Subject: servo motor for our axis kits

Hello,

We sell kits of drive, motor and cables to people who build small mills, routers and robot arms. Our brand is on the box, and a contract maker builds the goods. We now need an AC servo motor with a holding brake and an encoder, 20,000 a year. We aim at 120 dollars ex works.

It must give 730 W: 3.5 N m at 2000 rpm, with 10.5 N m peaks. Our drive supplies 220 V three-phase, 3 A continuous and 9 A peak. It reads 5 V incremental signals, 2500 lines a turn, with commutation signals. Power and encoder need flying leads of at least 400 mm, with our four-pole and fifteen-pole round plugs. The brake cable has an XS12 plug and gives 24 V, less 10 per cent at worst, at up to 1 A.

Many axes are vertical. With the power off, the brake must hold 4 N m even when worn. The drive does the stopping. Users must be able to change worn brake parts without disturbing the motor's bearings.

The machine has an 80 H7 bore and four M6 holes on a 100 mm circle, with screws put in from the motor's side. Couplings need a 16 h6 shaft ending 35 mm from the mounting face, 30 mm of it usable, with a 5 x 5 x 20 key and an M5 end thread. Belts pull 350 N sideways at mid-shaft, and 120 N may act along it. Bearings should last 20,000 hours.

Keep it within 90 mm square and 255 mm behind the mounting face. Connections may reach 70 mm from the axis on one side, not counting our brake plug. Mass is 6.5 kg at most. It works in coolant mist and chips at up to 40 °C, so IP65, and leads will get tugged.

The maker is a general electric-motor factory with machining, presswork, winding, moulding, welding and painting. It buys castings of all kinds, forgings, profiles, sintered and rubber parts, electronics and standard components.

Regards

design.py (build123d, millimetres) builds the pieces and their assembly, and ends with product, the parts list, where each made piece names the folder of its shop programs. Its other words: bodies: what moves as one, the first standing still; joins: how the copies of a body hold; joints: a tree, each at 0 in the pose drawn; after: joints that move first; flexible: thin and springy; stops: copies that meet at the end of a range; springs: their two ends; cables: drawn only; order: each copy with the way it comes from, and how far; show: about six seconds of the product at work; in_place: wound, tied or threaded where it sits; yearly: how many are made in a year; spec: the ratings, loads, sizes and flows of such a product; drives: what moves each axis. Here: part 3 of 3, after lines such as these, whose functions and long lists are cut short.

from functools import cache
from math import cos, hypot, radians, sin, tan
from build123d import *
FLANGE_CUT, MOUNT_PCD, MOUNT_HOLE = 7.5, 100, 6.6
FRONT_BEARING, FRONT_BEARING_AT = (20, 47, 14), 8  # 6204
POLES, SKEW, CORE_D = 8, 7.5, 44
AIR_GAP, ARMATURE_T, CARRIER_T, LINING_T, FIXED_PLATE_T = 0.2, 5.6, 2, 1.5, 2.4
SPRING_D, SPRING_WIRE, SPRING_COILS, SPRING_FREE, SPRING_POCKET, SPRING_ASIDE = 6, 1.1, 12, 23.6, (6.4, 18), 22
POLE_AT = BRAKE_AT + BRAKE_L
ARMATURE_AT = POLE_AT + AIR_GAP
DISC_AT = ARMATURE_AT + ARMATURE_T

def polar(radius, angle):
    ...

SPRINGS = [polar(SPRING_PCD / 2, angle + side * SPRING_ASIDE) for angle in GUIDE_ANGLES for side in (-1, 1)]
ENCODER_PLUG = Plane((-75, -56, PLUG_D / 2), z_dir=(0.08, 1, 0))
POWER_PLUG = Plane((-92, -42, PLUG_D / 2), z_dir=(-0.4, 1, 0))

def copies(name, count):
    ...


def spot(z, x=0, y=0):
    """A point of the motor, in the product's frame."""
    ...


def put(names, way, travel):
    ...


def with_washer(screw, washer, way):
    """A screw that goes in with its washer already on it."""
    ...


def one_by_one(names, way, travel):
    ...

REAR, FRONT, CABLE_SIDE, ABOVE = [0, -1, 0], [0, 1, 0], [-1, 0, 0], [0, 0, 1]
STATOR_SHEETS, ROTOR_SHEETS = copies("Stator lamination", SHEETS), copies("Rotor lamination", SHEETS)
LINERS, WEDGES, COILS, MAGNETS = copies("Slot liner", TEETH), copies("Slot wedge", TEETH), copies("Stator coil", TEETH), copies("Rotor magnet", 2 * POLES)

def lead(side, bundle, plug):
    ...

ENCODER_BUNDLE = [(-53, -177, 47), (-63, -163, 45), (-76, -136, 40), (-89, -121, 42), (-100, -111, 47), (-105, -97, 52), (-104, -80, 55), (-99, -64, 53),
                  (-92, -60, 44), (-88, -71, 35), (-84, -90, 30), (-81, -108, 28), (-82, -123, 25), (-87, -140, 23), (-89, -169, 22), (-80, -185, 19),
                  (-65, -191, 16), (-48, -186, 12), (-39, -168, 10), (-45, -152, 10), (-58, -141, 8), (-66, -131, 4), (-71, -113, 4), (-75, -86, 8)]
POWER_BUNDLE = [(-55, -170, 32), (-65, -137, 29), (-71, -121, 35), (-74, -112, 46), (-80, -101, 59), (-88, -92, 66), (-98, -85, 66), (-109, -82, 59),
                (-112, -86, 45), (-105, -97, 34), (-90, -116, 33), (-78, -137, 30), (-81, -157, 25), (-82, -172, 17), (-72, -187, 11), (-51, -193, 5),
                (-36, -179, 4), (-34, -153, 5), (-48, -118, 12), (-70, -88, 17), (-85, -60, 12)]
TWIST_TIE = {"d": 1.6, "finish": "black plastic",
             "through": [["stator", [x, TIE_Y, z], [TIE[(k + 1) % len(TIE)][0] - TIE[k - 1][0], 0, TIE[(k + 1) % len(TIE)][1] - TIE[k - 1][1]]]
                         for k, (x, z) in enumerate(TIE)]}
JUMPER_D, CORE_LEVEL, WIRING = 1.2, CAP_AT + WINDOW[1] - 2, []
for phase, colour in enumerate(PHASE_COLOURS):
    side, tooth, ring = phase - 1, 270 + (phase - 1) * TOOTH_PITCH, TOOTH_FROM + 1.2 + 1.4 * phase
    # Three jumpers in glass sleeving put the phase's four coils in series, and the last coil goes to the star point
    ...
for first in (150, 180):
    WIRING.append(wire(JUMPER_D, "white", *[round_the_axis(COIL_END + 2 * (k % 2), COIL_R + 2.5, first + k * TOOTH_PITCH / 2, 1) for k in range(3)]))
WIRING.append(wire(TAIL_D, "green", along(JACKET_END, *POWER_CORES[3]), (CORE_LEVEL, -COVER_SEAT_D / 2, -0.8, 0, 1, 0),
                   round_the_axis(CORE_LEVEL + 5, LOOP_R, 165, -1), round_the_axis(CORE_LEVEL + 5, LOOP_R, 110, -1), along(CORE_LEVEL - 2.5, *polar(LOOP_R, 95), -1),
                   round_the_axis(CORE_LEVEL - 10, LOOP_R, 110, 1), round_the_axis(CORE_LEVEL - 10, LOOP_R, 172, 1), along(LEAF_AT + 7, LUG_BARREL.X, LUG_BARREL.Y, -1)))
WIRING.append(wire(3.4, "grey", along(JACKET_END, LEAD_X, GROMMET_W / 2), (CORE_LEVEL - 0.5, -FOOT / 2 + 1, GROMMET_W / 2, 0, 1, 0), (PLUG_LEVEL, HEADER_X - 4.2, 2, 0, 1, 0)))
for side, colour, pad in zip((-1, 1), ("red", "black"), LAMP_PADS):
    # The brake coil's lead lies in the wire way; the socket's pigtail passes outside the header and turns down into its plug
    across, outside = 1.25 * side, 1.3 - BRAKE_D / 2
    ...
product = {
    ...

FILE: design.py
    "joints": [
        {"name": "brake", "type": "slide", "on": "stator", "moves": "armature", "at": spot(ARMATURE_AT), "axis": FRONT, "range": [0, AIR_GAP]},
        {"name": "shaft", "type": "hinge", "on": "stator", "moves": "rotor", "at": spot(FRONT_BEARING_AT), "axis": FRONT,
         "after": {"brake": AIR_GAP, "disc": AIR_GAP / 2}},
        {"name": "disc", "type": "slide", "on": "rotor", "moves": "friction disc", "at": spot(DISC_AT), "axis": FRONT, "range": [0, AIR_GAP], "after": {"brake": AIR_GAP}},
    ],
    "stops": [{"joint": "brake", "at": 0, "between": ["Armature-1", "Brake lining-2"]},
              {"joint": "brake", "at": AIR_GAP, "between": ["Armature-1", "Brake body-1"]},
              {"joint": "disc", "at": 0, "between": ["Brake lining-1", "Fixed plate-1"]},
              {"joint": "disc", "at": AIR_GAP, "between": ["Brake lining-2", "Armature-1"]}],
    "springs": [{"copy": name, "from": ["armature", spot(ARMATURE_AT, x, y)], "to": ["stator", spot(POLE_AT - SPRING_POCKET[1], x, y)]}
                for name, (x, y) in zip(copies("Brake spring", len(SPRINGS)), SPRINGS)],
    "drives": [{"joint": "shaft", "by": ["Stator coil-1", "Rotor magnet-1"], "rated": 3.5, "peak": 10.5, "speed": 12000, "brake": True}],
    # Rails, all from the separate drive, which fuses the mains and limits the current; its stop circuit cuts the phases and lets the brake drop:
    #   U, V, W, 220 V, 3 A rated and 9 A peak: power plug, 4 x 0.75 lead, phase plug and socket, sleeved tails, twelve coils in star; earth to the lug on the rear shield
    #   5 V, 0.25 A: encoder plug, screened lead, board plug, encoder board and its lamp; A, B, Z, U, V, W return as RS-422 pairs
    #   24 V, 0.58 A: the drive's brake relay with its suppressor, brake socket, pigtail, brake plug and header, brake coil
    "cables": [lead(1, ENCODER_BUNDLE, ENCODER_PLUG), lead(-1, POWER_BUNDLE, POWER_PLUG), TWIST_TIE, *WIRING],
    "order": [
        {"group": "wound stator", "steps": [
            *one_by_one(STATOR_SHEETS, REAR, 2),
            put("End insulator-1", FRONT, 15), put("End insulator-2", REAR, 15), put(LINERS, REAR, 87),
            {"put": COILS, "in_place": "wound"}, put(WEDGES, REAR, 90)]},
        # The fixture holds the stack by its notches, with the tails at the bottom
        {"group": "housed stator", "steps": [put("Stator housing-1", ABOVE, 100), put("@wound stator", REAR, 100)]},
        {"group": "rotor stack", "steps": one_by_one(ROTOR_SHEETS, REAR, 2)},
        {"group": "rotor", "steps": [
            put("Shaft-1", REAR, 10), put("Balance ring-1", REAR, 171), put("@rotor stack", REAR, 168), put("Balance ring-2", REAR, 92),
            *[put(name, [polar(1, a := k * 360 / POLES + (0.5 - k // POLES) * SKEW)[0], 0, polar(1, a)[1]], 15) for k, name in enumerate(MAGNETS)],
            {"put": ["Magnet band-1"], "in_place": "wound"}, put(["Rear bearing inner-1", "Rear bearing outer-1"], REAR, 87)]},
        {"group": "flange", "steps": [
            put("Front flange-1", REAR, 10), put(["Front bearing inner-1", "Front bearing outer-1"], REAR, 25), put("Bore circlip-1", REAR, 10),
            put("Housing seal-1", REAR, 20)]},
        # A sleeve through the seal's seat presses the front bearing on by its inner ring
        {"group": "drive end", "steps": [
            put("@rotor", REAR, 10), put("@flange", FRONT, 70), put("Shaft circlip-1", FRONT, 50), put("Shaft seal-1", FRONT, 45)]},
        # The motor is built up on its shaft: the output end stands on the floor of the nest's socket, and the flange hangs clear of the nest
        put("@drive end", REAR, 10),
        # The stator comes down on guides; a mandrel on the shaft's end holds the rotor off the teeth until the middle plate has taken its bearing
        put("@housed stator", REAR, 193), put(copies("Flange screw", 4), FRONT, 25),
        {"group": "bearing plate", "steps": [
            put("Middle plate-1", REAR, 10), put("Housing seal-2", FRONT, 10), put("Housing seal-3", REAR, 10), put("Tail sleeve-1", REAR, 10),
            put("Wave washer-1", FRONT, 20)]},
        # Clamps to the flange hold the plate down against the wave washer until the shield's screws are in
        put("@bearing plate", REAR, 90),
        {"group": "brake coil", "steps": [put("Brake bobbin-1", REAR, 10), {"put": ["Brake coil-1"], "in_place": "wound"}]},
        {"group": "brake magnet", "steps": [put("Brake body-1", REAR, 10), put("@brake coil", REAR, 30), put("Brake header-1", REAR, 15)]},
        {"group": "friction disc", "steps": [put("Disc carrier-1", REAR, 10), put("Brake lining-1", REAR, 10), put("Brake lining-2", FRONT, 10)]},
        # The brake is stacked in the open. The coil, on 24 V, holds the armature down, so the disc drops loose on its hub, in plain view
        put("@brake magnet", REAR, 75), put(copies("Brake spring", 6), REAR, 25), put("Armature-1", REAR, 45), put(copies("Brake spacer", 3), REAR, 15),
        # The hub slides on by hand as far as the shaft's shoulder, and its circlip keeps it there
        put("Hub key-1", ABOVE, 10), put("Brake hub-1", REAR, 40), put("Hub circlip-1", REAR, 30), put("@friction disc", REAR, 40), put("Fixed plate-1", REAR, 35),
        put(copies("Brake screw", 3), REAR, 55),
        # The brake socket is screwed in on the bench, and its pigtail is plugged at the housing's open end
        {"group": "brake housing", "steps": [put("Brake housing-1", REAR, 10), put("Socket spacer-1", CABLE_SIDE, 15), put("Brake socket-1", CABLE_SIDE, 20)]},
        put("@brake housing", REAR, 75), put("Brake plug-1", REAR, 20),
        # The phase socket is on the tails by now: its own plug draws it up into the slot as the shield comes down, so the tails need no slack
        {"group": "shield", "steps": [
            put("Rear shield-1", REAR, 10), put("Housing seal-4", FRONT, 10), put("Cover seal-1", REAR, 10), put("Phase socket-1", FRONT, 25)]},
        put("@shield", REAR, 35), put(copies("Shield screw", 4), REAR, 75),
        {"group": "encoder board", "steps": [put("Encoder board-1", REAR, 10), put("Board header-1", REAR, 10)]},
        # The small bearings are pressed on the hub by their inner rings, and then slide into their glued seat
        {"group": "encoder spindle", "steps": [
            put("Encoder hub-1", REAR, 10), *[put([f"Encoder bearing inner-{k}", f"Encoder bearing outer-{k}"], FRONT, 15) for k in (2, 1)]]},
        {"group": "encoder", "steps": [
            put("Encoder body-1", REAR, 10), put("Encoder lamp-1", REAR, 20), put("Lamp sleeve-1", REAR, 15),
            put("@encoder spindle", REAR, 20), put("Code disc-1", REAR, 20), put("@encoder board", REAR, 20), put("Encoder cap-1", REAR, 20),
            put(copies("Board screw", 2), REAR, 20), put("Encoder leaf-1", FRONT, 10), put(copies("Leaf screw", 2), FRONT, 10)]},
        # Direct current in two phases locks the rotor; the hub is turned by its flats to the commutation zero, drawn tight, and trimmed in the leaf's slots
        put("@encoder", REAR, 20), put("Hub screw-1", REAR, 30), put(copies("Encoder screw", 2), REAR, 35),
        put("Earth lug-1", REAR, 35), *with_washer("Earth screw-1", "Earth washer-1", REAR), put("Phase plug-1", REAR, 35), put("Board plug-1", CABLE_SIDE, 15),
        put("Encoder cover-1", REAR, 40), *[step for pair in zip(copies("Cover screw", 4), copies("Lock washer", 4)) for step in with_washer(*pair, REAR)],
        put("Cap gasket-1", CABLE_SIDE, 20), *one_by_one(copies("Cable grommet", 2), CABLE_SIDE, 20), put("Cable cap-1", CABLE_SIDE, 20),
        *[step for pair in zip(copies("Cap screw", 4), copies("Cap washer", 4)) for step in with_washer(*pair, CABLE_SIDE)],
        put("Output key-1", ABOVE, 45), put(["Power plug-1", "Encoder plug-1"], ABOVE, 100),
    ],
    "show": [{"move": {"brake": AIR_GAP}, "seconds": 0.3}, {"move": {"disc": AIR_GAP / 2}, "seconds": 0.1},
             {"move": {"shaft": 90}, "seconds": 0.6}, {"move": {"shaft": 180}, "seconds": 0.6}, {"move": {"shaft": 1080}, "seconds": 2},
             {"move": {"shaft": 0}, "seconds": 2}, {"move": {"disc": 0}, "seconds": 0.1}, {"move": {"brake": 0}, "seconds": 0.3}],
    "spec": {"grams": 5500, "volts": 220, "watts": 730, "ip": 65, "mates": [["Front flange-1", f"PCD {MOUNT_PCD}"]],
             "loads": [{"joint": "shaft", "newton_metres": 10.5}]},
}
